Subject: Fan for our new air handlers and recirculation units

Hello,

We build air handlers and clean-room recirculation units, and need a backward-curved centrifugal fan that comes complete with its motor. It blows freely into the chamber, without a scroll housing. We expect to take 2,000 a year.

The duty is 4,800 m³/h at 380 Pa static pressure. The supply is 400 V, three-phase, 50 Hz, switched by a contactor with no speed control, and the circuit allows 4 A a phase once running. If the airflow is blocked, the fan must protect itself through the contactor's 230 V coil circuit. Our terminal box is up to 1.3 m from the fan.

The bracket and inlet cone exist already. The bracket has a 140 mm locating bore right through its 6 mm plate, and four M10 bolts on a 162 mm circle that reach 18 mm into the fan. The cone suits a wheel mouth of 335 mm bore with its rim 270 mm from the bracket face, and reaches 6.5 mm inside without touching. Nothing that turns may reach beyond 560 mm diameter. Two fitters lift the fan in, so please stay under 25 kg.

Units are built with the shaft level or with the wheel above the bracket. The air is clean and non-aggressive, from -25 to 40 °C, but condensate can form. The motor needs IP54, and the wheel is wiped with a damp cloth. The fans run day and night, and we want four years before anyone opens the motor. Balance should be to grade G6.3 of ISO 21940-11.

You make fans and their motors, so you know your own shop best. We understand that your presses take nothing over 300 mm across, and that assembly is by hand, one fan at a time.

Regards,
Purchasing, air handling units

The designer's answer:

**Speed and diameter**

With no speed control, the pole count sets the speed, so I start there. The duty is 1.33 m³/s at 380 Pa. A two-pole motor at about 2,850 rpm would reach the tip speed I need with a 240 mm wheel, smaller than the 335 mm mouth. Six poles at about 950 rpm, with the wheel at the full 560 mm, give only some 325 Pa before any losses. That leaves four poles, at about 1,380 rpm under load.

I put the blade tips at 250 mm radius, leaving the rim at 27° to the tangent, with a 155 mm wide outlet. Tip speed is π × 0.5 × 1380/60 = 36.1 m/s. The air leaves radially at 1.33/(π × 0.5 × 0.155) = 5.5 m/s, and eight blades let it slip by about 6.4 m/s, so it whirls at 36.1 − 5.5/tan 27° − 6.4 = 18.9 m/s. The total rise is 1.2 × 36.1 × 18.9 = 819 Pa, of which 232 Pa leaves as velocity. That leaves 587 Pa static before losses, so about 65 % has to survive. I expect 430 Pa at 1.5 m³/s, still to be tested.

Shaft power is 1.33 × 819 = 1,090 W, or about 1.2 kW with friction, which is 8.3 N m. I size the motor for 10 N m, and 17 N m at starting.

**The motor has to go inside the wheel**

The outlet, the curve of the shroud and a straight neck for the cone take 228.5 mm of the 270 mm. Only 39 mm is left between the bracket and the back plate. My windings alone are 125 mm long over their heads, so an ordinary motor behind the wheel cannot fit. An external rotor sits in the wheel's empty middle and drives the back plate directly through six M8 bolts. The shaft then carries no drive torque.

The rotor is 188 mm across its jacket, and the blades start at 160 mm radius, so air can still turn past it. The plate's opening is 188.2 mm and the stator flange 184 mm. The finished motor therefore goes in through the mouth, flange first, and can be tested before the wheel goes on.

**Keeping half a millimetre open**

The stator is 137 mm across and 75 mm long, in a rotor bore of 138 mm, so the air gap is 0.5 mm. I consider a fixed axle with the bearings in the rotor. But the rotor has a hub only at its closed end, so both bearings would crowd together there. Instead a steel tube through the stator holds a bearing on each side of the stack, 113 mm apart between centres, and the shaft turns inside it.

The 6204 at the flange end locates the rotor. The 6005 floats on a wave spring that pushes with 200 N. The rotor weighs about 12 kg, so even with the wheel on top its 120 N cannot lift the bearings off their preload. If a knock overcomes the spring, the flange's pilot stops the locating bearing after 0.3 mm.

**One casting for bell and cage**

Rotor bell, cage bars and end rings are die-cast in one shot of A380 through the rotor laminations and round a steel hub bush. Pure aluminium would conduct better, but is too soft for the bolt threads and the bell. A380 conducts at only about 13 MS/m, so I make the 30 bars 8.5 mm thick and each end ring about 250 mm² in section. That costs weight and some slip. The bell's floor is a ribbed cone, because a flat one would bend more under the magnetic pull.

The winding has 76 wires of 0.9 mm in each of 24 slots. At 3.55 A that is 3.55/0.636 = 5.6 A/mm². Three thermal contacts in series, one in each phase, open at 150 °C.

**Sealing without rubbing**

A lip seal on the 184 mm skirt would rub at 13 m/s, day and night. I use a labyrinth: a tongue on the flange runs in a groove of the rotor with 0.5 mm radially and 1.5 mm axially. With the wheel on top, a 3 mm hole drains the flange.

**Wheel and shop**

The wheel is 5052 aluminium and weighs about 3.7 kg. In steel it would weigh nearly 11 kg and take the fan from 22 to about 29 kg. No press here takes a 508 mm part, so the back plate is laser-cut and the shroud is spun. The blades are cut on the same laser and rolled to one radius. Stitch welds join them in an indexing jig that holds the neck true to the plate's opening.

The laminations do fit the presses and are stamped. The stator flange is die-cast, which gives its lugs, gussets and hollow walls at this volume. Tube, shaft and bush are turned, with the tube's and shaft's seats ground. Bearings, spring, circlip, screws, gland, thermal contacts, rivets and balance washers are bought.

**Order of assembly**

1. Line the slots, wind, wedge, and fit the contacts and cable.
2. Press in the tube, connect the earth and lay in the spring.
3. Press the shaft into the cast rotor and the floating bearing onto the shaft.
4. Slide rotor and stator together, then fit the locating bearing and circlip.
5. Draw the cable through the gland, screw on the flange and test the motor.
6. Lead the cable through the wheel, hook the wheel over the gland and bolt it on.
7. Balance the whole fan in two planes.

Balancing the wheel alone would leave little margin. Half the 0.2 mm play on the collar shifts 3.7 kg by 0.1 mm, or 370 g mm, and G6.3 allows the rotor only 6.3/144.5 × 12,000 = 520 g mm. One 4 g washer at 242 mm corrects 970 g mm.

**Against the brief**

- Duty, 4,800 m³/h at 380 Pa: to be tested.
- Current, 4 A: 3.55 A by calculation, to be tested.
- Self-protection: the contacts open the coil circuit; the blocked-air case is to be tested.
- Cable, 1.3 m: met, about 1.5 m.
- Bracket: met, with a 140 × 6 mm spigot and M10 threads 20 mm deep.
- Inlet cone: met, 335 mm mouth at 270 mm, with a neck straight for 14 mm where the cone reaches in 6.5 mm.
- Turning diameter, 560 mm: met, 508 mm.
- Mass, 25 kg: met, 22 kg.
- Shaft level or wheel on top: both run, but draining is to be tested with the shaft level. The skirt is then the lowest point, below the drain hole, and water has to leave through the labyrinth. The bell has no drain, so the fan must not hang wheel down.
- Air from -25 to 40 °C: to be tested at the warm end; the grease is good from -40 °C.
- IP54: to be tested. The open labyrinth and the drain hole are the doubtful places.
- Wiping: met, with bare aluminium, plated bolts, and lacquer on the steel shaft end and bush. The balance washers must stay on.
- Four years, 35,000 hours: to be tested. My 40,000 hours for the bearings is only an estimate. Grease sets their life, not load, so it has to be worked out from the bearing temperature measured in 40 °C air.
- G6.3: to be tested on each fan. Refitting a wheel can shift it 0.2 mm across its play, or 740 g mm against the 520 allowed, so it then needs balancing again.
- Volume, 2,000 a year: no press part is over 300 mm, but the rate isn't shown. It means about eight fans a working day, so the hand times for winding, welding and balancing have to be worked out.

Two more weak spots remain. The air gap under magnetic pull rests on the bell and shaft together and needs measuring. The thermal contacts reset on cooling, so the contactor circuit must prevent an unwanted restart.

design.py (build123d, millimetres) builds the pieces and their assembly, and ends with product, the parts list, where each made piece names the folder of its shop programs. Its other words: bodies: what moves as one, the first standing still; joins: how the copies of a body hold; joints: a tree, each at 0 in the pose drawn; flexible: thin and springy; order: each copy with the way it comes from, and how far; show: about six seconds of the product at work; stands: false if it is held, hung or bolted down; mounted: what a wall, door or bench holds; set: formed after fitting; part_of: the larger machine; in_place: wound, tied or threaded where it sits; yearly: how many are made in a year; spec: the ratings, loads, sizes and flows of such a product; turn: leaves its place by turning; harnesses: wires and cables with their ends, holds and runs, cut to length; tolerances: datums, sizes and fits that matter, by piece.

FILE: design.py
"""Backward-curved centrifugal fan, size 500, on a four-pole external-rotor induction motor.

In star on 400 V the motor gives 10 N m at 1380 rpm and 3.55 A, and starts with 17 N m.
The wheel takes 1.2 kW for about 1.5 m3/s at 430 Pa static. The fan is mounted with its shaft
level or its wheel on top. Inlet cone, guards, fuses and the contactor that the thermal
contacts open belong to the air handler.
"""
from math import cos, radians, sin, sqrt, tan

from build123d import *

# In the sizes below z is the fan's axis, from the mounting face (0) toward the inlet.

# Wheel
PLATE_D, PLATE_T, PLATE_Z, PLATE_PLAY = 508, 2.5, 39, 0.2
SEAT_Z = PLATE_Z + PLATE_T
COLLAR_D = 188  # centres the wheel, whose opening passes over the closed motor
OUTLET_W = 155
SHROUD_D, SHROUD_T, SHROUD_SLOPE, SHROUD_BEND = 502, 2, 8, 55
INLET_D, WHEEL_DEPTH = 335, 231
BLADES, BLADE_T, BLADE_R, TIP_R, EXIT_ANGLE = 8, 2.5, 235, 250, 27
BLADE_SWEEP, BLADE_SEAM, BLADE_H = 45, 41, 192  # degrees to the leading edge and along the shroud; height there
BEAD_LEG, RIM_STITCH = 5, (5, 22)  # stitch welds, in degrees from the trailing edge
NECK_STITCH, FOOT_STITCH, FOOT_PITCH = (31, 39), (2, 17), 27  # they hold the leading edge and the foot
BOLTS, BOLT_CIRCLE, BOLT_D, BOLT_L, BOLT_HOLE, WASHER_T = 6, 210, 8, 20, 9, 2
WEIGHT_D, WEIGHT_T, WEIGHT_R, WEIGHT_ANGLE, RIVET_D, RIVET_HOLE = 16, 2.5, 242, 117, 3.2, 3.3
SHROUD_WEIGHT_R, SHROUD_WEIGHT_ANGLE = 238, 200  # second balancing plane

# Stator flange; mounting face of motor frame 137: spigot 140 x 6, 4 x M10 on 162
SPIGOT_D, SPIGOT_H, MOUNT_CIRCLE, MOUNT_D, MOUNT_DEPTH, MOUNT_DRILLED = 140, 6, 162, 10, 20, 23.5
FACE_R, CONE_R, CONE_Z, SKIRT_R, SKIRT_Z, EDGE_R = 77, 91.5, 20, 92, 36, 0.8
LUG_W, LUG_R, LUG_CORNER, ENTRY_W, ENTRY_ANGLE = 39, 90.5, 3.5, 49, 126.5
DRAIN_W, DRAIN_R, DRAIN_DEPTH, DRAIN_ANGLE = 7, 67, 1.5, 57
DRAIN_D, DRAIN_Z, DRAIN_DRILLED = 3, -1, 9  # condensate hole from the notch to the inner floor
SCREW_CIRCLE, SCREW_D, SCREW_L, SCREW_HOLE, RECESS_D, RECESS_DEPTH = 60, 6, 20, 6.6, 15.5, 5.5
GLAND_D, GLAND_ANGLE, GLAND_Z, GLAND_SEAT, GLAND_SPOT, GLAND_THREAD, GLAND_H = 16, 135, 12, 90, 19, 7, 17
CENTRE_HOLE, CENTRE_DEPTH = 3.5, 5
LABEL_W, LABEL_L, LABEL_T, LABEL_CORNER, LABEL_R = 35, 95, 0.1, 1, 24.5
WALL, DRAFT, BOSS_Z, GUSSET_R = 4, 2, 29, 58
PILOT_PLAY, END_PLAY = 0.02, 0.3  # the pilot centres the bearing tube and stops the locating bearing
EARTH_D, EARTH_L, EARTH_R, EARTH_ANGLE, EARTH_DRILLED, EARTH_WASHER_T = 4, 8, 32, 180, 11, 0.9

# Labyrinth: a tongue on the flange's skirt runs in a groove between the rotor's lip and collar
SKIRT_BORE, TONGUE_T, TONGUE_Z, LIP_Z, SEAL_GAP, SEAL_END = 177, 2, 42, 32, 0.5, 1.5  # gaps: radial, axial
LIP_D, TONGUE_D, COLLAR_Z = SKIRT_BORE - 2 * SEAL_GAP, SKIRT_BORE + 2 * TONGUE_T, SKIRT_Z + SEAL_END

# Stator
STATOR_D, STACK_Z, STACK_L, STACK_BORE, AIR_GAP = 137, 48, 75, 58, 0.5
STACK_END = STACK_Z + STACK_L
SLOTS, TOOTH_W, SLOT_ROOT, SLOT_TOP, SLOT_MOUTH = 24, 7.5, 47, 66, 2.8
LINER_T, CUFF, WEDGE_T, WEDGE_W = 0.35, 3, 2.5, 8.4  # cuff and wedge set the creepage from wire to iron
WEDGE_R = SLOT_TOP - WEDGE_T
HEAD_IN, HEAD_OUT, HEAD_H = 42, 63, 22  # winding heads
HEAD_Z = STACK_Z - CUFF - HEAD_H
CONTACT_D, CONTACT_H, CONTACT_R, CONTACT_Z, LEAD_R = 9, 4, 48, HEAD_Z + 3, 56
CONTACT_ANGLES = (67.5, 127.5, 187.5)  # one contact in a coil group of each phase

# Bearings, ISO 15: a 6204 locates the rotor at the flange end, a 6005 floats on a wave spring; circlip and groove: DIN 471
BEARING_D, END_D, END_W, END_Z, SHAFT_D, FLOAT_W, FLOAT_Z = 47, 20, 14, 12, 25, 12, 126
TUBE_Z, TUBE_END, TUBE_HEAD, TUBE_BORE, TUBE_TAPPED, TUBE_DRILLED = 5, 139, 74, 41, 17, 20
SHAFT_Z, SHANK_D, SHOULDER_D, RELIEF, CENTRE_DRILLED = 7.5, 24.8, 29, 0.2, 3.5
GROOVE_D, GROOVE_W, CLIP_T = 19, 1.3, 1.2
SPRING_D, SPRING_W, SPRING_T, SPRING_WAVES, SPRING_L, SPRING_FREE = 46.5, 3, 0.8, 3, 3, 5.2  # 200 N
PRESS, LEAD_IN = 0.05, 0.5  # interference and chamfer of the press fits
RACE_PRESS, RACE_PLAY = 0.01, 0.01  # the turning inner rings are tight (k5), the standing outer rings slide (G6)
KNURL_L = 15  # keys the stator stack to the tube when it is the hotter of the two

# Rotor; the cage is sized for A380 of 13 MS/m: about 6 ohm a phase, hot, as the stator sees it
ROTOR_D, BARS, BAR_D, BAR_CIRCLE, SKEW = 181, 30, 8.5, 148, 360 / SLOTS
RING_T, RING_WALL, RING_H = 6.5, 6, 16  # each end ring is a channel of 250 mm2 or more
ROTOR_BORE = STATOR_D + 2 * AIR_GAP
RIM_D, RIM_T, BOLT_BOSS_H, FLOOR_Z, RIBS = 230, 5, 16, 154, 8
BUSH_D, BUSH_Z, BUSH_L, BUSH_GROOVE_D, BUSH_GROOVE_W = 42, 158, 28, 39, 4
BUSH_END = BUSH_Z + BUSH_L

FLANGE_POSE, BOLT_POSE, BLADE_POSE = -17, -13, -17

# Cable: nine cores, coiled twice round the flange as delivered; (radius, angle, z) on the flange
CABLE_D, AMPS, CONTACTOR_AMPS, RING_TONGUE = 10, 3.55, 0.1, 0.8
# Tape between the spans keeps the coil off the wheel; in use the cable is uncoiled and tied to the bracket
COIL = [[(107, 135, 12), (125, 133, 12), (139, 127, 12), (146, 119, 12), (145, 102, 12), (133, 78, 13), (118, 50, 16), (103, 20, 12), (97, -5, 10)],
        [(99, -55, 10), (97, -100, 10)],
        [(101, -135, 10), (111, -170, 11), (121, -200, 16), (125, -228, 22), (121, -255, 23), (114, -285, 24), (104, -315, 24), (97, -345, 22)],
        [(104, -390, 22), (112, -430, 22), (114, -470, 22), (106, -505, 22), (97, -535, 22)],
        [(104, -560, 23), (112, -585, 23), (107, -615, 21), (104, -645, 14), (109, -673, 4)]]
SPANS = [324, 161, 460, 340, 257]  # free lengths
LINK_L, LACED_L = 56, 34  # from a thermal contact to the next, and to where its core is laced down
# net: colour, angle of its joint, length inside, place of its free end, length outside
CORES = {"V1": ("blue", 106, 46, (164, 9.5, 19), 103), "W1": ("black", 115, 37, (167, 11, 21), 103),
         "U2": ("red", 124, 31, (176, 12.5, 19), 108), "U1": ("brown", 133, 27, (172, 14, 15), 102),
         "V2": ("grey", 142, 29, (174, 15, 21), 102), "W2": ("orange", 151, 34, (172, 17.5, 16), 96),
         "PE": ("green-yellow", EARTH_ANGLE, 65, (177, 16, 18), 103),
         "TK1": ("white", CONTACT_ANGLES[0], 60, (179, 18.5, 23), 101), "TK2": ("white", CONTACT_ANGLES[-1], 44, (185, 21.5, 8), 104)}

UP = (Align.CENTER, Align.CENTER, Align.MIN)
OUTWARD = (Align.MIN, Align.CENTER)
FLIP = Rot(180, 0, 0)
PITCH = {4: 0.7, 6: 1, 8: 1.25, 10: 1.5, 16: 1.5}  # ISO 261; the gland's M16 x 1.5: EN 60423


def polar(radius, angle, z=0):
    return Vector(radius * cos(radians(angle)), radius * sin(radians(angle)), z)


def section(points):
    """A half section (r, z) to revolve."""
    return Face(Wire.make_polygon([(r, 0, z) for r, z in points]))


def tapped_hole(d, tapped, drilled):
    """A blind thread along +z, with its tap drill's hole and point."""
    core = (d - PITCH[d]) / 2
    with BuildPart() as hole:
        revolve(section([(0, 0), (d / 2, 0), (d / 2, tapped), (core, tapped), (core, drilled), (0, drilled + 0.6 * core)]))
    return hole.part


def ring(outside, bore, height):
    with BuildPart() as part:
        Cylinder(outside / 2, height, align=UP)
        Hole(bore / 2)
    return part.part


def corners(sketch, *points):
    return [sketch.vertices().sort_by_distance((*point, 0))[0] for point in points]


# ---- Wheel

SLOPE = radians(SHROUD_SLOPE)
BEND_R = INLET_D / 2 + SHROUD_BEND
CONE_END = BEND_R - SHROUD_BEND * sin(SLOPE)
NECK_H = OUTLET_W + (SHROUD_D / 2 - CONE_END) * tan(SLOPE) + SHROUD_BEND * cos(SLOPE)
BLADE_PLACE = Pos(TIP_R, 0) * Rot(0, 0, -EXIT_ANGLE) * Pos(-BLADE_R, 0)


def shroud_height(r):
    """The passage's width, from back plate to shroud, at radius r."""
    if r >= CONE_END:
        return OUTLET_W + (SHROUD_D / 2 - r) * tan(SLOPE)
    return NECK_H - sqrt(SHROUD_BEND**2 - (BEND_R - r) ** 2)


def blade_height(angle, off=0):
    """The same, so many degrees from the trailing edge and `off` from the blade's convex face."""
    return shroud_height((BLADE_PLACE * Pos(polar(BLADE_R + off, -angle))).position.length)


SHROUD_WEIGHT = (Rot(0, 0, SHROUD_WEIGHT_ANGLE) * Pos(SHROUD_WEIGHT_R, 0, shroud_height(SHROUD_WEIGHT_R))
                 * Rot(0, SHROUD_SLOPE, 0) * Pos(0, 0, SHROUD_T))


def make_back_plate():  # the blades' places are scribed on its inner face, under the welds
    with BuildPart() as plate:
        Cylinder(PLATE_D / 2, PLATE_T, align=UP)
        Hole((COLLAR_D + PLATE_PLAY) / 2)
        with PolarLocations(BOLT_CIRCLE / 2, BOLTS):
            Hole(BOLT_HOLE / 2)
        with Locations(polar(WEIGHT_R, WEIGHT_ANGLE)):
            Hole(RIVET_HOLE / 2)
    return plate.part


def make_blade():
    with BuildPart() as blade:
        inner = BLADE_R - BLADE_T
        revolve(section([(inner, 0), (BLADE_R, 0), (BLADE_R, BLADE_H), (inner, BLADE_H)]), -Axis.Z, BLADE_SWEEP)
        for angle in range(-1, BLADE_SEAM + 1):  # the edge under the shroud, square to the sheet
            with BuildSketch(Plane.XZ.rotated((0, 0, -angle))):
                with Locations((BLADE_R, blade_height(angle))):
                    Rectangle(4 * BLADE_T, OUTLET_W, align=(Align.CENTER, Align.MIN))
        loft(mode=Mode.SUBTRACT)
    return blade.part


def make_shroud():
    with BuildPart() as shroud:
        with BuildSketch(Plane.XZ):
            with BuildLine():
                cone = Line((SHROUD_D / 2, OUTLET_W), (CONE_END, shroud_height(CONE_END)))
                bend = TangentArc(cone @ 1, (INLET_D / 2, NECK_H), tangent=cone % 1)
                Line(bend @ 1, (INLET_D / 2, WHEEL_DEPTH - PLATE_T))  # inlet neck
                offset(amount=SHROUD_T, side=Side.RIGHT)
            make_face()
        revolve()
        with Locations(SHROUD_WEIGHT):
            Hole(RIVET_HOLE / 2, 2 * SHROUD_T)
    return shroud.part


def make_weld_bead(stitch=RIM_STITCH):
    """A MIG stitch: a fillet on the blade's convex face or, at the neck, the filled vee over its edge."""
    (start, end), inner = stitch, BLADE_R - BLADE_T
    with BuildPart() as bead:
        for step, size in enumerate((0.6, 1, 1, 1, 1, 1, 1, 1, 0.6)):
            angle, leg = start + (end - start) * step / 8, size * BEAD_LEG
            top = blade_height(angle)
            toes = {RIM_STITCH: [(BLADE_R, top - leg), (BLADE_R, top), (BLADE_R + leg, blade_height(angle, leg))],
                    NECK_STITCH: [(inner, blade_height(angle, -BLADE_T)), (BLADE_R, top), (inner, top)],
                    FOOT_STITCH: [(BLADE_R + leg, 0), (BLADE_R, 0), (BLADE_R, leg)]}
            with BuildSketch(Plane.XZ.rotated((0, 0, -angle))):
                with BuildLine():
                    legs = Polyline(toes[stitch])
                    SagittaArc(legs @ 1, legs @ 0, leg / 6)
                make_face()
        loft()
    return bead.part


# ---- Rotor


def make_rotor_stack(bore=ROTOR_BORE):  # closed slots, skewed by one stator slot
    with BuildSketch() as slot:
        with Locations((BAR_CIRCLE / 2, 0)):
            Circle(BAR_D / 2)
    bar = Solid.extrude_linear_with_rotation(slot.face(), (0, 0, 0), (0, 0, STACK_L), SKEW)
    with BuildPart() as stack:
        with Locations((0, 0, STACK_Z)):
            add(ring(ROTOR_D, bore, STACK_L))
            with PolarLocations(0, BARS):
                add(bar, mode=Mode.SUBTRACT)
    return stack.part


def make_hub_bush(bore=SHAFT_D):  # knurled and grooved for the casting
    with BuildPart() as bush:
        with Locations((0, 0, BUSH_Z)):
            add(ring(BUSH_D, bore, BUSH_L))
        chamfer(bush.edges().filter_by(GeomType.CIRCLE).group_by(SortBy.RADIUS)[0], LEAD_IN)
        with Locations((0, 0, BUSH_Z + (BUSH_L - BUSH_GROOVE_W) / 2)):
            add(ring(BUSH_D, BUSH_GROOVE_D, BUSH_GROOVE_W), mode=Mode.SUBTRACT)
    return bush.part


def bell_body():
    """Labyrinth lip, collar, bolt flange, end rings, jacket, floor and hub, with the inserts' room still full.

    The floor is a ribbed cone, stiff enough to keep the air gap open against the magnetic pull.
    """
    bore, jacket, lip, collar, hub = ROTOR_BORE / 2, ROTOR_D / 2 + WALL - 0.5, LIP_D / 2, COLLAR_D / 2, BUSH_D / 2 + 5
    rim, near, far, crest, top = SEAT_Z + RIM_T, STACK_Z - RING_T, STACK_END + RING_T, STACK_END + RING_H, FLOOR_Z + WALL / 2
    near_channel = [(bore + RING_WALL + 1, near), (lip - WALL, near)]
    far_channel = [(jacket - RING_WALL - 1.5, far), (bore + RING_WALL - 1, far)]
    with BuildPart() as bell:
        with BuildSketch(Plane.XZ) as half:
            Polygon((bore + 0.8, LIP_Z), (bore + RING_WALL + 0.4, LIP_Z), *near_channel, (lip - WALL + 0.6, LIP_Z), (lip, LIP_Z),
                    (lip, COLLAR_Z), (collar, COLLAR_Z), (collar, SEAT_Z), (RIM_D / 2, SEAT_Z), (RIM_D / 2, rim), (jacket, rim),
                    (jacket - 1.5, crest), (jacket - RING_WALL - 0.9, crest), *far_channel, (bore + WALL - 1, top), (hub, BUSH_END),
                    (BUSH_GROOVE_D / 2, BUSH_END), (BUSH_GROOVE_D / 2, BUSH_Z), (hub - 1.5, BUSH_Z), (hub, BUSH_END - 5),
                    (bore - 1.4, FLOOR_Z), (bore - 0.25, STACK_END + 1), (bore, STACK_END + 0.7), (bore, STACK_Z), align=None)
            fillet(corners(half, (bore + WALL - 1, top), (bore - 1.4, FLOOR_Z)), 3)
            fillet(corners(half, *near_channel, *far_channel, (jacket, rim), (jacket, crest), (hub, BUSH_END), (hub, BUSH_END - 5)), 1.5)
            chamfer(corners(half, (lip, LIP_Z), (collar, COLLAR_Z)), LEAD_IN)
        revolve()
        with BuildSketch(Plane.XY.offset(SEAT_Z + BOLT_BOSS_H)):
            with PolarLocations(BOLT_CIRCLE / 2, BOLTS):
                Circle(BOLT_D)
        extrude(amount=RIM_T - BOLT_BOSS_H, taper=-DRAFT)
        fillet(bell.edges(Select.LAST).group_by(Axis.Z)[0], EDGE_R)
        with BuildSketch(Plane.XY.offset(rim + BOLT_D)):  # webs tie the bosses to the jacket
            with PolarLocations(ROTOR_D / 2, BOLTS):
                Rectangle(BOLT_D, WALL, align=OUTWARD)
        extrude(amount=-BOLT_D, taper=-DRAFT)
        with BuildSketch(Plane.XY.offset(BUSH_Z)):
            with PolarLocations(BUSH_D / 2, RIBS):
                Rectangle(bore, WALL - 1, align=OUTWARD)
        ribs = extrude(amount=BUSH_L, taper=-DRAFT, mode=Mode.PRIVATE)
        add(ribs & revolve(section([(0, BUSH_Z), (bore, BUSH_Z - 2), (hub, BUSH_END - 3), (0, BUSH_END - 3)]), mode=Mode.PRIVATE))
    return bell.part


def make_rotor_bell():  # bell and squirrel cage in one shot
    inserts = [make_rotor_stack(), make_hub_bush()]
    with BuildPart() as bell:
        add(bell_body())
        add(inserts, mode=Mode.SUBTRACT)
        with Locations((0, 0, COLLAR_Z)):  # labyrinth groove
            add(ring(TONGUE_D + 2 * SEAL_GAP, LIP_D, TONGUE_Z + SEAL_END - COLLAR_Z), mode=Mode.SUBTRACT)
        with PolarLocations(BOLT_CIRCLE / 2, BOLTS):
            Hole(BOLT_D / 2)
    return bell.part


SHAFT_GROOVES = {"circlip groove": (GROOVE_D, END_Z - GROOVE_W),
                 "relief at the locating bearing": (END_D - 2 * RELIEF, END_Z + END_W - GROOVE_W),
                 "relief at the floating bearing": (SHAFT_D - 2 * RELIEF, FLOAT_Z + FLOAT_W - GROOVE_W),
                 "relief at the bush": (SHAFT_D - 2 * RELIEF, BUSH_Z)}


def make_shaft():
    near, far, seat = (END_D + RACE_PRESS) / 2, (SHAFT_D + RACE_PRESS) / 2, (SHAFT_D + PRESS) / 2
    shank, shoulder, near_end, far_end = SHANK_D / 2, SHOULDER_D / 2, END_Z + END_W, FLOAT_Z + FLOAT_W
    with BuildPart() as shaft:
        revolve(section([(0, SHAFT_Z), (near, SHAFT_Z), (near, near_end), (shank, near_end), (shank, FLOAT_Z - 2), (far, FLOAT_Z),
                         (far, far_end), (shoulder, far_end), (shoulder, BUSH_Z), (seat, BUSH_Z), (seat, BUSH_END), (0, BUSH_END)]))
        rims = shaft.edges().filter_by(GeomType.CIRCLE).sort_by(Axis.Z)
        chamfer([rims[0], rims[-1]], LEAD_IN)
        for root, z in SHAFT_GROOVES.values():
            with Locations((0, 0, z)):
                add(ring(SHOULDER_D, root, GROOVE_W), mode=Mode.SUBTRACT)
        with Locations(Pos(0, 0, SHAFT_Z), Pos(0, 0, BUSH_END) * FLIP):
            Cone(CENTRE_DRILLED * tan(radians(30)), 0, CENTRE_DRILLED, align=UP, mode=Mode.SUBTRACT)  # centre holes
    return shaft.part


# ---- Stator

HALF_PITCH = 180 / SLOTS
ROOT_RADIUS = SLOT_ROOT * sin(radians(HALF_PITCH)) - TOOTH_W / 2
CONTACT_PLACES = [Rot(0, 0, angle) * Pos(CONTACT_R, 0, CONTACT_Z) * Rot(0, 90, 0) for angle in CONTACT_ANGLES]


def slot_face(inset, top):
    """A round-bottomed slot between parallel teeth, `inset` from the iron and ending at radius `top`."""
    foot = Vector(SLOT_ROOT, 0) + polar(ROOT_RADIUS - inset, 90 + HALF_PITCH)
    wide = foot.Y + (top - foot.X) * tan(radians(HALF_PITCH))
    with BuildSketch() as slot:
        with BuildLine():
            flanks = Polyline((foot.X, foot.Y), (top, wide), (top, -wide), (foot.X, -foot.Y))
            ThreePointArc(flanks @ 1, (SLOT_ROOT - ROOT_RADIUS + inset, 0), flanks @ 0)
        make_face()
    return slot.sketch


def make_stator_stack(outside=STATOR_D, bore=STACK_BORE):
    slot = slot_face(0, SLOT_TOP)
    with BuildPart() as stack:
        with BuildSketch(Plane.XY.offset(STACK_Z)):
            Circle(outside / 2)
            Circle(bore / 2, mode=Mode.SUBTRACT)
            with PolarLocations(0, SLOTS):
                add(slot, mode=Mode.SUBTRACT)
            with PolarLocations(SLOT_TOP, SLOTS):
                Rectangle(10, SLOT_MOUTH, mode=Mode.SUBTRACT)
        extrude(amount=STACK_L)
    return stack.part


def make_slot_liner():  # its legs run up beside the wedge
    film = slot_face(0, SLOT_TOP) - slot_face(LINER_T, SLOT_TOP + 1)
    with BuildPart() as liner:
        extrude(film, STACK_L + 2 * CUFF, dir=(0, 0, 1))
    return liner.part


def make_slot_wedge():
    with BuildPart() as wedge:
        with Locations((WEDGE_R + WEDGE_T / 2, 0)):
            Box(WEDGE_T, WEDGE_W, STACK_L + 2 * CUFF, align=UP)
    return wedge.part


def make_winding():  # three phases and four poles, with phase separators and lacing
    side = slot_face(LINER_T, WEDGE_R)
    with BuildPart() as winding:
        with BuildSketch(Plane.XY.offset(STACK_Z - CUFF)):
            with PolarLocations(0, SLOTS):
                add(side)
        extrude(amount=STACK_L + 2 * CUFF)
        with BuildSketch(Plane.XZ) as heads:
            with Locations((HEAD_IN, HEAD_Z), (HEAD_IN, STACK_END + CUFF)):
                Rectangle(HEAD_OUT - HEAD_IN, HEAD_H, align=Align.MIN)
            levels = heads.vertices().group_by(Axis.Y)
            fillet(levels[0] + levels[-1], 4)
        revolve()
        with BuildSketch(*map(Plane, CONTACT_PLACES)):  # the wires are parted round the thermal contacts
            SlotCenterPoint((CONTACT_D / 2, 0), (0, 0), CONTACT_D)
        extrude(amount=CONTACT_H / 2, both=True, mode=Mode.SUBTRACT)
    return winding.part


def make_bearing_tube():
    head, seat, free, race = TUBE_HEAD / 2, (STACK_BORE + PRESS) / 2, STACK_BORE / 2 - LEAD_IN, (BEARING_D + RACE_PLAY) / 2
    near, far = END_Z + END_W, FLOAT_Z - SPRING_L
    with BuildPart() as tube:
        revolve(section([(head, TUBE_Z), (head, STACK_Z), (seat, STACK_Z), (seat, STACK_END), (free, STACK_END + 2),
                         (free, TUBE_END), (race, TUBE_END), (race, far), (TUBE_BORE / 2, far), (TUBE_BORE / 2, near),
                         (race, near), (race, TUBE_Z)]))
        rims = tube.edges().filter_by(GeomType.CIRCLE).group_by(Axis.Z)
        chamfer(rims[0] + rims[-1], LEAD_IN)
        with Locations((0, 0, TUBE_Z)), PolarLocations(SCREW_CIRCLE / 2, 4, 45):
            add(tapped_hole(SCREW_D, TUBE_TAPPED, TUBE_DRILLED), mode=Mode.SUBTRACT)
        with Locations(polar(EARTH_R, EARTH_ANGLE, TUBE_Z)):
            add(tapped_hole(EARTH_D, EARTH_L, EARTH_DRILLED), mode=Mode.SUBTRACT)
    return tube.part


def lug(width, radius, corner):
    """A drafted block that stands out of the flange's cone, or the core inside one."""
    with BuildPart() as block:
        with BuildSketch() as plan:
            with Locations((SPIGOT_D / 2 - 12, 0)):
                Rectangle(radius, width, align=OUTWARD)
            Circle(radius, mode=Mode.INTERSECT)
            fillet([v for v in plan.vertices() if abs(v.Y) > 1], corner)
        extrude(amount=CONE_Z)
        draft([f for f in block.faces() if abs(f.normal_at().Z) < 0.1], Plane.XY, -DRAFT)
        fillet(block.faces().sort_by(Axis.Z)[0].edges(), EDGE_R)
    return block.part


def drain_notch():
    with BuildPart() as notch:
        with BuildSketch(Plane.XY.offset(-SPIGOT_H)):
            with PolarLocations(DRAIN_R, 1, DRAIN_ANGLE):
                Rectangle(SKIRT_R - DRAIN_R, DRAIN_W, align=OUTWARD)
        extrude(amount=SPIGOT_H + DRAIN_DEPTH, taper=2 * DRAFT)
    return notch.part


def flange_body():
    """The dish with its lugs, cable entry, bosses and cast recesses, before it is drilled."""
    spigot, floor, bore, pilot = SPIGOT_D / 2, WALL - SPIGOT_H, SKIRT_BORE / 2, (BEARING_D - PILOT_PLAY) / 2
    foot, foot_core = lug(LUG_W, LUG_R, LUG_CORNER), lug(LUG_W - 2 * WALL, LUG_R - WALL, 2)
    entry, entry_core = lug(ENTRY_W, LUG_R, LUG_CORNER), lug(ENTRY_W - WALL, GLAND_SEAT - GLAND_THREAD, 1.5)
    with BuildPart() as flange:
        with BuildSketch(Plane.XZ) as dish:
            Polygon((0, -SPIGOT_H), (spigot, -SPIGOT_H), (spigot, 0), (FACE_R, 0), (CONE_R, CONE_Z),
                    (SKIRT_R, SKIRT_Z), (TONGUE_D / 2, SKIRT_Z), (TONGUE_D / 2, TONGUE_Z), (0, TONGUE_Z), align=None)
            fillet(corners(dish, (spigot, -SPIGOT_H), (FACE_R, 0)), EDGE_R)
        revolve()
        with PolarLocations(0, 4):
            add(foot)
        add(entry, rotation=(0, 0, ENTRY_ANGLE))
        outside = flange.part
        # the room for the leads, the seat and pilot for the bearing tube, and the cored lugs
        tip = END_Z - END_PLAY
        with BuildSketch(Plane.XZ) as room:
            Polygon((0, floor + WALL), (5, floor + WALL), (10, floor), (pilot - WALL, floor), (TUBE_BORE / 2, tip),
                    (pilot - LEAD_IN, tip), (pilot, tip - LEAD_IN), (pilot, TUBE_Z), (pilot + 2, TUBE_Z), (pilot + 2.5, floor),
                    (spigot - 9, floor), (spigot - WALL - 1, WALL), (FACE_R - 2, WALL), (bore - 1, CONE_Z + 2),
                    (bore - 0.7, BOSS_Z + 1), (bore, BOSS_Z + 1), (bore, TONGUE_Z), (0, TONGUE_Z), align=None)
            fillet([v for v in room.vertices() if v.X > 0 and v.Y < TUBE_Z], 1.5)
        revolve(mode=Mode.SUBTRACT)
        with Locations((0, 0, WALL)), PolarLocations(0, 4):
            add(foot_core, mode=Mode.SUBTRACT)
        with Locations((0, 0, WALL - 1)):
            add(entry_core, rotation=(0, 0, ENTRY_ANGLE), mode=Mode.SUBTRACT)
        # bosses
        with BuildSketch(Plane.XY.offset(BOSS_Z)):
            with PolarLocations(MOUNT_CIRCLE / 2 + 10, 4):
                SlotCenterToCenter(20, 16)
            with PolarLocations(GLAND_SEAT - GLAND_THREAD + 0.5, 1, GLAND_ANGLE):
                RectangleRounded(20, GLAND_D + 2 * WALL, 2, align=OUTWARD)
        bosses = extrude(amount=WALL - BOSS_Z, taper=-DRAFT / 2, mode=Mode.PRIVATE)
        add(bosses & outside)
        with Locations((0, 0, floor)):
            with PolarLocations(SCREW_CIRCLE / 2, 4, 45):
                Cone(11.5, 10.5, TUBE_Z - floor, align=UP)
        # three gussets at each screw; they end short of the wall, so that condensate runs round to its hole
        with BuildSketch(Plane.XY.offset(floor)):
            with PolarLocations(SCREW_CIRCLE / 2, 4, 45), PolarLocations(8, 3, -50, 150):
                Rectangle(GUSSET_R, WALL, align=OUTWARD)
        gussets = extrude(amount=TUBE_Z - floor, taper=2 * DRAFT, mode=Mode.PRIVATE)
        slope = section([(0, floor), (GUSSET_R, floor), (GUSSET_R - 10, TUBE_Z - 0.5), (0, TUBE_Z - 0.5)])
        add(gussets & revolve(slope, mode=Mode.PRIVATE))
        add(drain_notch(), mode=Mode.SUBTRACT)
        # outer earthing point: two grooves for its clamp and a round seat for its mark
        with BuildSketch(Plane.XY.offset(-SPIGOT_H)):
            with GridLocations(0, 10, 1, 2):
                Rectangle(9.5, 2.2)
            with Locations((0, -15.5)):
                Circle(4.3)
        extrude(amount=1, taper=10, mode=Mode.SUBTRACT)
    return flange.part


GLAND_PLACE = Rot(0, 0, GLAND_ANGLE) * Pos(GLAND_SEAT, 0, GLAND_Z) * Rot(0, 90, 0)
DRAIN_PLACE = Rot(0, 0, DRAIN_ANGLE) * Pos(DRAIN_R, 0, DRAIN_Z) * Rot(0, 90, 0)


def make_stator_flange():
    with BuildPart() as flange:
        add(flange_body())
        with PolarLocations(MOUNT_CIRCLE / 2, 4):
            add(tapped_hole(MOUNT_D, MOUNT_DEPTH, MOUNT_DRILLED), mode=Mode.SUBTRACT)
        with Locations(Pos(0, 0, -SPIGOT_H) * FLIP):
            with PolarLocations(SCREW_CIRCLE / 2, 4, 45):  # the fourth lies under the label
                CounterBoreHole(SCREW_HOLE / 2, RECESS_D / 2, RECESS_DEPTH)
            Hole(CENTRE_HOLE / 2, CENTRE_DEPTH)
        with Locations(DRAIN_PLACE):
            Hole(DRAIN_D / 2, DRAIN_DRILLED)
        with Locations(GLAND_PLACE):
            Cylinder(GLAND_SPOT / 2, WALL, align=UP, mode=Mode.SUBTRACT)
            Hole(GLAND_D / 2, 2 * GLAND_THREAD)
    return flange.part


def make_rating_label():
    with BuildPart() as label:
        with BuildSketch():
            RectangleRounded(LABEL_W, LABEL_L, LABEL_CORNER)
        extrude(amount=LABEL_T)
    return label.part


# ---- Bought parts


def make_wheel_bolt():  # ISO 4017
    with BuildPart() as bolt:
        with BuildSketch():
            RegularPolygon(6.5, 6, major_radius=False)
        extrude(amount=5.3)
        revolve(section([(0, 0), (7.6, 0), (7.6, 4.6), (6.4, 5.3), (0, 5.3)]), mode=Mode.INTERSECT)
        with Locations((0, 0, -BOLT_L)):
            Cylinder(BOLT_D / 2, BOLT_L, align=UP)
    return bolt.part


def lock_washer(d, outside, thickness):  # DIN 127, pressed flat
    with BuildPart() as washer:
        with BuildSketch():
            Circle(outside / 2)
            Circle(d / 2 + 0.1, mode=Mode.SUBTRACT)
            Rectangle(outside, d / 8, align=OUTWARD, mode=Mode.SUBTRACT)
        extrude(amount=thickness)
    return washer.part


def pan_screw(d, length, head_h):  # ISO 14583, hexalobular
    with BuildPart() as screw:
        Cylinder(d, head_h, align=UP)
        fillet(screw.edges().sort_by(Axis.Z)[-1], 0.4 * head_h)
        with Locations((0, 0, -length)):
            Cylinder(d / 2, length, align=UP)
        with BuildSketch(Plane.XY.offset(head_h)):
            Circle(0.47 * d)
            with PolarLocations(0.5 * d, 6):
                Circle(0.16 * d, mode=Mode.SUBTRACT)
        extrude(amount=-head_h / 2, mode=Mode.SUBTRACT)
    return screw.part


def blind_rivet(sheet):  # ISO 15977, as set
    grip, r = WEIGHT_T + sheet, RIVET_D / 2
    with BuildPart() as rivet:
        revolve(section([(0.9, 1.1), (2, 0.9), (3.3, 0.3), (3.3, 0), (r, 0), (r, -grip), (2.3, -grip),
                         (2.3, -grip - 1.2), (r, -grip - 2.5), (0.9, -grip - 2.5)]))
    return rivet.part


def make_circlip():  # DIN 471
    with BuildPart() as clip:
        with BuildSketch():
            with Locations((-0.6, 0)):
                Circle(GROOVE_D / 2 + 2)
            with Locations((GROOVE_D / 2 + 1.4, 0)), GridLocations(0, 6, 1, 2):
                Circle(2.3)
                Circle(1, mode=Mode.SUBTRACT)
            Circle(GROOVE_D / 2, mode=Mode.SUBTRACT)
            Rectangle(END_D, 2, align=OUTWARD, mode=Mode.SUBTRACT)
        extrude(amount=CLIP_T)
    return clip.part


def bearing_rings(bore, land, width):
    """The inner ring, and the outer ring with its shields and the balls that run in the inner ring's race."""
    pitch = (bore + BEARING_D) / 4
    balls = Pos(0, 0, width / 2) * Torus(pitch, pitch - land / 2 + 1.2)
    with BuildPart() as outer:
        add([ring(BEARING_D, TUBE_BORE, width), balls])
        with Locations((0, 0, 0.5)):
            add(ring(TUBE_BORE, land + 0.6, width - 1))
    return ring(land, bore, width) - balls, outer.part


def make_wave_spring():  # split, as fitted
    with BuildPart() as spring:
        for angle in range(5, 360, 10):
            with BuildSketch(Plane.XZ.rotated((0, 0, angle))):
                with Locations(((SPRING_D - SPRING_W) / 2, (SPRING_L + (SPRING_L - SPRING_T) * sin(radians(SPRING_WAVES * angle))) / 2)):
                    Rectangle(SPRING_W, SPRING_T)
        loft()
    return spring.part


def make_gland():
    with BuildPart() as gland:
        Cylinder(9, GLAND_H - 3, align=UP)
        Cylinder(8.5, GLAND_H, align=UP)
        fillet(gland.edges().sort_by(Axis.Z)[-1], 1.5)
        with Locations((0, 0, GLAND_H - 3)), PolarLocations(9, 6):  # spanner flats
            Box(2, 8, 3, align=UP, mode=Mode.SUBTRACT)
        with Locations((0, 0, -GLAND_THREAD)):
            Cylinder(GLAND_D / 2, GLAND_THREAD, align=UP)
        Hole(CABLE_D / 2)
    return gland.part

# ---- Places: the axis lies level, the inlet toward +y

AXIS = Pos(0, 0, PLATE_D / 2) * Rot(-90, 0, 0)
STATOR, ROTOR = AXIS * Rot(0, 0, FLANGE_POSE), AXIS * Rot(0, 0, BOLT_POSE)
WHEEL = AXIS * Rot(0, 0, BLADE_POSE) * Pos(0, 0, SEAT_Z)
INLET, OUT = [0, 1, 0], [0, -1, 0]

if __name__ == "__main__":
    blade, liner, wedge = make_blade(), make_slot_liner(), make_slot_wedge()
    bead, neck_bead, foot_bead = map(make_weld_bead, (RIM_STITCH, NECK_STITCH, FOOT_STITCH))
    bolt, washer, screw = make_wheel_bolt(), lock_washer(BOLT_D, 14.8, WASHER_T), pan_screw(SCREW_D, SCREW_L, 4.6)
    (end_inner, end_outer), (float_inner, float_outer) = bearing_rings(END_D, 28.6, END_W), bearing_rings(SHAFT_D, 32, FLOAT_W)
    contact, weight = Cylinder(CONTACT_D / 2, CONTACT_H), ring(WEIGHT_D, RIVET_HOLE, WEIGHT_T)
    blades, slots = PolarLocations(0, BLADES).locations, PolarLocations(0, SLOTS).locations
    bolts, screws = PolarLocations(BOLT_CIRCLE / 2, BOLTS).locations, PolarLocations(SCREW_CIRCLE / 2, 4, 45).locations
    earth = STATOR * Pos(polar(EARTH_R, EARTH_ANGLE, TUBE_Z - RING_TONGUE)) * FLIP
    plate_weight = ROTOR * Pos(polar(WEIGHT_R, WEIGHT_ANGLE, PLATE_Z - WEIGHT_T))
    assembly = Compound(children=[
        STATOR * make_stator_flange(),  # Stator flange-1
        STATOR * make_bearing_tube(),  # Bearing tube-1
        STATOR * make_stator_stack(),  # Stator stack-1
        *[STATOR * place * Pos(0, 0, STACK_Z - CUFF) * liner for place in slots],  # Slot liner
        *[STATOR * place * Pos(0, 0, STACK_Z - CUFF) * wedge for place in slots],  # Slot wedge
        STATOR * make_winding(),  # Winding-1
        *[STATOR * place * contact for place in CONTACT_PLACES],  # Thermal contact
        *[STATOR * place * Pos(0, 0, RECESS_DEPTH - SPIGOT_H) * FLIP * screw for place in screws],  # Flange screw
        earth * lock_washer(EARTH_D, 7.6, EARTH_WASHER_T),  # Earth lock washer-1
        earth * Pos(0, 0, EARTH_WASHER_T) * pan_screw(EARTH_D, EARTH_L, 3.1),  # Earth screw-1
        STATOR * GLAND_PLACE * make_gland(),  # Cable gland-1
        STATOR * Rot(0, 0, GLAND_ANGLE) * Pos(LABEL_R, 0, -SPIGOT_H - LABEL_T) * make_rating_label(),  # Rating label-1
        STATOR * Pos(0, 0, END_Z) * end_outer,  # Locating bearing outer ring-1
        ROTOR * Pos(0, 0, END_Z) * end_inner,  # Locating bearing inner ring-1
        STATOR * Pos(0, 0, FLOAT_Z) * float_outer,  # Floating bearing outer ring-1
        ROTOR * Pos(0, 0, FLOAT_Z) * float_inner,  # Floating bearing inner ring-1
        STATOR * Pos(0, 0, FLOAT_Z - SPRING_L) * make_wave_spring(),  # Preload spring-1
        ROTOR * make_shaft(),  # Shaft-1
        ROTOR * Pos(0, 0, END_Z - CLIP_T) * make_circlip(),  # Circlip-1
        ROTOR * make_hub_bush(),  # Hub bush-1
        ROTOR * make_rotor_stack(),  # Rotor stack-1
        ROTOR * make_rotor_bell(),  # Rotor bell-1
        ROTOR * Pos(0, 0, PLATE_Z) * make_back_plate(),  # Back plate-1
        *[WHEEL * place * BLADE_PLACE * blade for place in blades],  # Blade
        *[WHEEL * place * BLADE_PLACE * bead for place in blades],  # Weld bead
        *[WHEEL * place * BLADE_PLACE * neck_bead for place in blades],  # Neck weld bead
        *[WHEEL * place * BLADE_PLACE * Rot(0, 0, -turn) * foot_bead for turn in (0, FOOT_PITCH) for place in blades],  # Foot weld bead
        WHEEL * make_shroud(),  # Shroud-1
        *[ROTOR * place * Pos(0, 0, PLATE_Z - WASHER_T) * washer for place in bolts],  # Lock washer
        *[ROTOR * place * Pos(0, 0, PLATE_Z - WASHER_T) * FLIP * bolt for place in bolts],  # Wheel bolt
        plate_weight * weight,  # Balance weight-1
        plate_weight * FLIP * blind_rivet(PLATE_T),  # Rivet-1
        WHEEL * SHROUD_WEIGHT * weight,  # Balance weight-2
        WHEEL * SHROUD_WEIGHT * Pos(0, 0, WEIGHT_T) * blind_rivet(SHROUD_T),  # Shroud rivet-1
    ])


def at(radius, angle, z):
    """A point of the stator, in the product."""
    return list((STATOR * Pos(polar(radius, angle, z))).position)


def way(angle, z=0):
    """A direction of the stator, in the product."""
    return list((Vector(at(1, angle, z)) - STATOR.position).normalized())


def copies(name, count):
    return [f"{name}-{n + 1}" for n in range(count)]


def made(folder, material, finish):
    return {"folder": folder, "material": material, "finish": finish}


def thread(d, length):
    return [{"male": True, "d": d, "pitch": PITCH[d], "from": [0, 0, 0], "to": [0, 0, -length]}]


def contact_lead(n, side):
    """Where a lead leaves thermal contact n, on the side (1 or -1) of the greater or smaller angle."""
    angle = CONTACT_ANGLES[n] + 1.5 * side
    return {"on": f"Thermal contact-{n + 1}", "by": "lead", "at": at(CONTACT_R, angle, CONTACT_Z - CONTACT_D / 2), "out": OUT}


def contact_link(n):
    """The contacts are in series: each lead to the next one lies along the winding head."""
    return {"name": f"Contact link {n + 1}", "after": "Thermal contact-1", "ends": {"a": contact_lead(n, 1), "b": contact_lead(n + 1, -1)},
            "runs": [["a", LINK_L, "b"]], "wires": [[f"TK link {n + 1}", "a.1", "b.1", "0.25 mm2 white PTFE 600 V", CONTACTOR_AMPS]]}


def motor_cable():
    """Nine cores: six winding ends, two for the thermal contacts, and the earth; inside they are too short to reach the rotor."""
    coil = Spline([tuple(at(*point)) for span in COIL for point in span])
    later = {"after": "@flange"}  # the cable is drawn out through the gland as the flange goes on
    ends = {"inside": {"on": "Cable gland-1", "by": "strip", "along": way(GLAND_ANGLE), **later,
                       "at": at(GLAND_SEAT - GLAND_THREAD - 3, GLAND_ANGLE, GLAND_Z)},
            "outside": {"by": "strip", "at": list(coil @ 1), "along": list(coil % 1)}}
    holds = {"gland": {"by": "Cable gland-1", "at": at(GLAND_SEAT + GLAND_H / 2, GLAND_ANGLE, GLAND_Z), "along": way(GLAND_ANGLE), **later}}
    sheath, start = ["inside", GLAND_THREAD + 3 + GLAND_H / 2, "gland"], 0
    for n, (span, length) in enumerate(zip(COIL, SPANS), 1):
        end, name = coil.param_at_point(at(*span[-1])), f"tape {n}" if n < len(COIL) else "outside"
        if name not in ends:
            holds[name] = {"by": "tape", "on": "Stator flange-1", "at": list(coil @ end), "along": way(span[-1][1] - 90), "after": "Rating label-1"}
        sheath += [length, *(list(coil @ (start + (end - start) * k / 12)) for k in range(1, 12)), name]
        start = end
    runs = [sheath]
    wires, cores = [], []
    for pin, (net, (colour, angle, inner, tip, outer)) in enumerate(CORES.items(), 1):
        amps, laced = 0, []
        if net == "PE":
            ends[net] = {"on": "Earth screw-1", "by": f"ring M{EARTH_D}", "at": at(EARTH_R, angle, TUBE_Z), "out": way(angle - 15), "row": OUT}
        elif net.startswith("TK"):  # the contacts' own short leads are crimped to these cores
            side = 1 if angle > GLAND_ANGLE else -1
            ends[net], amps, laced = contact_lead(CONTACT_ANGLES.index(angle), side), CONTACTOR_AMPS, [LACED_L, f"{net} lacing"]
            holds[laced[1]] = {"by": "tape", "on": "Winding-1", "at": at(LEAD_R + 2, angle - 25 * side, HEAD_Z - 2), "along": way(angle - 90 * side)}
        else:  # brazed, sleeved and laced to the winding head
            ends[net], amps = {"on": "Winding-1", "by": "solder", "at": at(LEAD_R, angle, HEAD_Z), "out": way(2 * GLAND_ANGLE - angle, -0.8)}, AMPS
        ends[f"{net} end"] = {"by": "open", "at": at(*tip), "out": way(130 + 3 * tip[1])}
        runs += [[net, *laced, inner, "inside"], ["outside", outer, f"{net} end"]]
        wires += [[net, a, b, f"0.75 mm2 {colour} silicone", amps] for a, b in ((f"{net}.1", f"inside.{pin}"), (f"outside.{pin}", f"{net} end.1"))]
        cores.append([net, str(pin), str(pin), colour, amps])
    return {"name": "Motor cable", "after": "Thermal contact-1", "ends": ends, "holds": holds, "runs": runs, "wires": wires,
            "cables": [{"kind": "9x0.75 cable", "d": CABLE_D, "from": "inside", "to": "outside", "cores": cores}]}


# bead: copies, the sheet that it joins to its blade, and the torch's side (angle about the axis, rise)
BEADS = {"Weld bead": (BLADES, "Shroud-1", -EXIT_ANGLE, -0.6), "Neck weld bead": (BLADES, "Shroud-1", 120, 0.3),
         "Foot weld bead": (2 * BLADES, "Back plate-1", 10, 0.6)}

product = {
    "name": "Backward-curved centrifugal fan 500 with external-rotor motor",
    "yearly": 2000,
    "pieces": {
        "Back plate": made("back_plate", "aluminium 5052-H32", "aluminium"),
        "Blade": made("blade", "aluminium 5052-H32", "aluminium"),
        "Shroud": made("shroud", "aluminium 5052-H32", "aluminium"),
        "Rotor bell": made("rotor_bell", "aluminium A380", "aluminium"),
        "Rotor stack": made("rotor_stack", "electrical steel M400-50A", "steel"),
        "Hub bush": made("hub_bush", "steel C45", "steel"),
        "Shaft": made("shaft", "steel C45", "steel"),
        "Stator flange": made("stator_flange", "aluminium A380", "aluminium"),
        "Bearing tube": made("bearing_tube", "structural steel S355", "steel"),
        "Stator stack": made("stator_stack", "electrical steel M400-50A", "steel"),
        "Slot liner": made("slot_liner", "aramid paper", "#e6d9b0 plastic"),
        "Slot wedge": made("slot_wedge", "aramid paper", "#e6d9b0 plastic"),
        "Winding": made("winding", "copper winding", "copper"),
        "Rating label": made("rating_label", "polyester film", "white plastic"),
        # only the 5356 wire is bought: the welder lays the beads
        **{name: {"bought": "MIG filler wire ISO 18273 S Al 5356, as laid", "material": "aluminium 5083", "finish": "aluminium"}
           for name in BEADS},
        **{f"{place} bearing {side} ring": {"bought": f"ball bearing {size}-2Z/C3, polyurea grease for -40 to 160 C",
                                            "material": "bearing steel 100Cr6", "finish": "steel"}
           for place, size in (("Locating", 6204), ("Floating", 6005)) for side in ("outer", "inner")},
        "Preload spring": {"bought": f"wave spring washer for a {BEARING_D} bearing seat, free height {SPRING_FREE}, 200 N at {SPRING_L}",
                           "material": "spring steel", "finish": "blackened steel", "flexible": True},
        "Circlip": {"bought": f"circlip DIN 471 {END_D}x{CLIP_T}", "material": "spring steel", "finish": "blackened steel", "flexible": True},
        "Wheel bolt": {"bought": f"ISO4017 M{BOLT_D}x{BOLT_L}", "finish": "zinc steel"},
        "Lock washer": {"bought": "spring lock washer DIN 127 B8", "material": "spring steel", "finish": "zinc steel"},
        "Flange screw": {"bought": f"hexalobular pan head screw ISO 14583 M{SCREW_D}x{SCREW_L}, thread lock, sealant under the head",
                         "material": "bolt steel 23MnB4", "finish": "zinc steel", "threads": thread(SCREW_D, SCREW_L)},
        "Earth screw": {"bought": f"hexalobular pan head screw ISO 14583 M{EARTH_D}x{EARTH_L}",
                        "material": "bolt steel 23MnB4", "finish": "zinc steel", "threads": thread(EARTH_D, EARTH_L)},
        "Earth lock washer": {"bought": "spring lock washer DIN 127 B4", "material": "spring steel", "finish": "zinc steel"},
        "Cable gland": {"bought": "round cable gland M16x1.5, 18 across, nickel-plated brass with NBR insert, for 10 mm cable, thread sealant",
                        "material": "brass C360", "finish": "nickel", "threads": thread(GLAND_D, GLAND_THREAD)},
        "Thermal contact": {"bought": "bimetal thermal cut-out, opens at 150 C, 250 V 2.5 A, insulated", "finish": "white plastic", "grams": 2},
        "Balance weight": {"bought": "balancing washer 16 x 3.3 x 2.5, 4 g", "material": "mild steel S235", "finish": "zinc steel"},
        **{name: {"bought": "blind rivet ISO 15977 3.2x10", "material": "aluminium 5052-H32", "finish": "aluminium", "set": True}
           for name in ("Rivet", "Shroud rivet")},
    },
    "bodies": {
        "stator": ["Stator flange-1"],
        "rotor": ["Rotor bell-1", "Rotor stack-1", "Hub bush-1", "Shaft-1", "Circlip-1", "Back plate-1", "Shroud-1", "Rivet-1", "Shroud rivet-1",
                  "Locating bearing inner ring-1", "Floating bearing inner ring-1", *copies("Balance weight", 2), *copies("Blade", BLADES),
                  *copies("Lock washer", BOLTS), *copies("Wheel bolt", BOLTS),
                  *(name for kind, (count, *_) in BEADS.items() for name in copies(kind, count))],
    },
    "joins": [
        *[[name, plate, "weld"] for name in copies("Blade", BLADES) for plate in ("Back plate-1", "Shroud-1")],  # MIG stitches
        *[[name, side, "weld"] for kind, (count, sheet, _, _) in BEADS.items() for n, name in enumerate(copies(kind, count))
          for side in (f"Blade-{n % BLADES + 1}", sheet)],
        ["Rotor bell-1", "Rotor stack-1", "overmould"],
        ["Rotor bell-1", "Hub bush-1", "overmould"],
        ["Shaft-1", "Hub bush-1", "press"],
        ["Locating bearing inner ring-1", "Shaft-1", "press"],
        ["Floating bearing inner ring-1", "Shaft-1", "press"],
        ["Circlip-1", "Shaft-1", "snap"],
        ["Rivet-1", "Back plate-1", "stake"],  # both rivets are upset by their mandrels
        ["Shroud rivet-1", "Shroud-1", "stake"],
        ["Stator stack-1", "Bearing tube-1", "press"],  # over the knurl, to the shoulder
        # impregnating varnish; the contacts are also laced into the winding head
        *[[name, other, "glue"] for name in copies("Slot liner", SLOTS) for other in ("Stator stack-1", "Winding-1")],
        *[[name, "Winding-1", "glue"] for name in [*copies("Slot wedge", SLOTS), *copies("Thermal contact", 3)]],
        ["Rating label-1", "Stator flange-1", "glue"],
    ],
    "joints": [{"name": "spin", "type": "hinge", "on": "stator", "moves": "rotor", "at": at(0, 0, STACK_Z), "axis": OUT}],
    "harnesses": [motor_cable(), contact_link(0), contact_link(1)],
    "order": [
        {"put": ["Stator stack-1"]},
        {"put": copies("Slot liner", SLOTS), "from": INLET, "travel": 90},
        {"put": ["Winding-1"], "in_place": "wound"},  # coils from a former, fed in through the slot mouths
        {"put": copies("Slot wedge", SLOTS), "from": INLET, "travel": 110},
        {"put": copies("Thermal contact", 3), "from": OUT, "travel": 20},
        {"put": ["Bearing tube-1"], "from": OUT, "travel": 130},
        {"put": ["Earth lock washer-1"], "from": OUT, "travel": 20},  # over the earth core's ring terminal
        {"put": ["Earth screw-1"], "from": OUT, "travel": 20},
        {"put": ["Preload spring-1"], "from": INLET, "travel": 40},
        {"group": "rotor", "steps": [
            {"put": ["Rotor stack-1", "Hub bush-1"]},
            {"put": ["Rotor bell-1"], "from": INLET, "travel": 160},  # not put on, but cast round both on one core
            {"put": ["Shaft-1"], "from": OUT, "travel": 160},  # its end and the bush are then lacquered against rust
            {"put": ["Floating bearing outer ring-1", "Floating bearing inner ring-1"], "from": OUT, "travel": 140}]},
        {"put": ["@rotor"], "from": INLET, "travel": 150},
        # pressed home by its inner ring, it draws the spring in, so that the circlip goes on without load
        {"put": ["Locating bearing outer ring-1", "Locating bearing inner ring-1"], "from": OUT, "travel": 40},
        {"put": ["Circlip-1"], "from": OUT, "travel": 20},
        {"group": "flange", "steps": [
            {"put": ["Stator flange-1"]},
            {"put": ["Cable gland-1"], "from": way(GLAND_ANGLE), "travel": 20}]},
        {"put": ["@flange"], "from": OUT, "travel": 45},
        {"put": copies("Flange screw", 4), "from": OUT, "travel": 30},  # the motor is now closed, and is tested as a unit
        # welded in an indexing jig, opposite blades in turn: one arbor holds the shroud's neck true to the plate's opening
        # within 0.5, and stops set each blade on its scribed lines
        {"group": "wheel", "steps": [
            {"put": ["Back plate-1"]},
            {"put": copies("Blade", BLADES), "from": INLET, "travel": 20},
            {"put": ["Shroud-1"], "from": INLET, "travel": 60},
            *[{"put": [name], "from": way(360 / BLADES * n + angle, rise), "travel": 80}  # laid in place from there
              for kind, (count, _, angle, rise) in BEADS.items() for n, name in enumerate(copies(kind, count))]]},
        # the cable is led through the wheel, which is hooked over the gland and swung onto its collar
        {"put": ["@wheel"], "turn": {"at": at(INLET_D / 2, GLAND_ANGLE, SEAT_Z), "axis": way(GLAND_ANGLE - 90), "angle": 12},
         "path": [[18 * v for v in way(GLAND_ANGLE)], [280 * v for v in OUT]]},
        {"put": copies("Lock washer", BOLTS), "from": OUT, "travel": 40},
        {"put": copies("Wheel bolt", BOLTS), "from": OUT, "travel": 60},
        # the whole fan is balanced in two planes; mass and place of the weights vary, and their holes are drilled then
        {"put": ["Balance weight-1"], "from": OUT, "travel": 10},
        {"put": ["Rivet-1"], "from": OUT, "travel": 15},
        {"put": ["Balance weight-2"], "from": INLET, "travel": 10},
        {"put": ["Shroud rivet-1"], "from": list((WHEEL * SHROUD_WEIGHT).z_axis.direction), "travel": 15},
        {"put": ["Rating label-1"], "from": OUT, "travel": 10},
    ],
    "tolerances": {
        "Shaft": {"general": "ISO 2768-mK", "datums": [[END_D / 2 + 1, 0, END_Z + END_W], [(END_D + RACE_PRESS) / 2, 0, END_Z + 1]], "features": [
            {"at": [(GROOVE_D + END_D) / 4, 0, END_Z - GROOVE_W], "place": 0.05},
            {"at": [SHAFT_D / 2 + 1, 0, FLOAT_Z + FLOAT_W], "place": 0.1},
            {"at": [(END_D + RACE_PRESS) / 2, 0, END_Z + END_W / 2], "size": "h5", "ra": 0.4},
            {"at": [(SHAFT_D + RACE_PRESS) / 2, 0, FLOAT_Z + FLOAT_W / 2], "size": "h5", "ra": 0.4},
            {"at": [(SHAFT_D + PRESS) / 2, 0, BUSH_Z + BUSH_L / 2], "size": "h6", "ra": 0.8}]},
        "Bearing tube": {"general": "ISO 2768-mK", "datums": [[SCREW_CIRCLE / 2, 0, TUBE_Z], [(BEARING_D + RACE_PLAY) / 2, 0, END_Z]], "features": [
            *[{"at": [TUBE_BORE / 2 + 1, 0, z], "place": 0.1} for z in (END_Z + END_W, FLOAT_Z - SPRING_L)],
            {"at": [(BEARING_D + RACE_PLAY) / 2, 0, END_Z], "size": "H6", "ra": 0.8},
            {"at": [(BEARING_D + RACE_PLAY) / 2, 0, FLOAT_Z], "size": "H6", "position": 0.02, "ra": 0.8},
            {"at": [(STACK_BORE + PRESS) / 2, 0, STACK_Z + STACK_L / 2], "size": "js6", "position": 0.03}]},
        "Stator stack": {"general": "ISO 2768-mK", "features": [{"at": [STACK_BORE / 2, 0, STACK_Z + STACK_L / 2], "size": "H6"}]},
        "Stator flange": {"general": "ISO 2768-mK", "datums": [[FACE_R - 3, 0, 0], [SPIGOT_D / 2, 0, -SPIGOT_H / 2]], "features": [
            {"at": [SPIGOT_D / 2, 0, -SPIGOT_H / 2], "size": "h8"},
            {"at": [BEARING_D / 2 + 1, 0, TUBE_Z], "place": 0.08},
            {"at": [TUBE_BORE / 2 + 1, 0, END_Z - END_PLAY], "place": 0.08},
            {"at": [(BEARING_D - PILOT_PLAY) / 2, 0, TUBE_Z + 3], "size": "h8", "position": 0.1}]},
        "Hub bush": {"general": "ISO 2768-mK", "features": [{"at": [SHAFT_D / 2, 0, BUSH_Z + BUSH_L / 2], "size": "H7"}]},
        "Rotor bell": {"general": "ISO 2768-mK", "datums": [[0, BOLT_CIRCLE / 2, SEAT_Z], [COLLAR_D / 2, 0, PLATE_Z]], "features": [
            {"at": [COLLAR_D / 2, 0, PLATE_Z], "size": "h8"},
            {"at": [ROTOR_BORE / 2, 0, STACK_END + 0.5], "size": "H8", "position": 0.04}]},
    },
    "show": [{"move": {"spin": 180}, "seconds": 2}, {"move": {"spin": 1440}, "seconds": 4, "steady": True}],
    "stands": False,
    "mounted": ["Stator flange-1"],
    "part_of": "air handler",
    "spec": {
        "size": [PLATE_D, SPIGOT_H + PLATE_Z + WHEEL_DEPTH, PLATE_D], "grams": 22000,
        "volts": 400, "watts": 1800, "rpm": 1380, "ip": 54, "celsius": [-25, 40], "range_c": [-25, 40],
        "mates": [["Stator flange-1", f"PCD {MOUNT_CIRCLE}"], ["Stator flange-1", f"M{MOUNT_D}"],
                  ["Stator flange-1", f"spigot {SPIGOT_D}", at(0, 0, 0), OUT],
                  ["Shroud-1", f"mouth {INLET_D} for the inlet cone", at(0, 0, PLATE_Z + WHEEL_DEPTH), INLET]],
        "wetted": ["Shroud-1", "Back plate-1", "Rotor bell-1", *copies("Blade", BLADES)], "meets": ["clean air"],
        "flows": [{"of": "air", "bar": 0.007, "bore": 60, "in": at(0, 0, PLATE_Z + WHEEL_DEPTH - 10),
                   "out": at(TIP_R - 10, 180 / BLADES, SEAT_Z + OUTLET_W / 2)}],
        "loads": [{"joint": "spin", "newton_metres": 10.5}],
    },
}
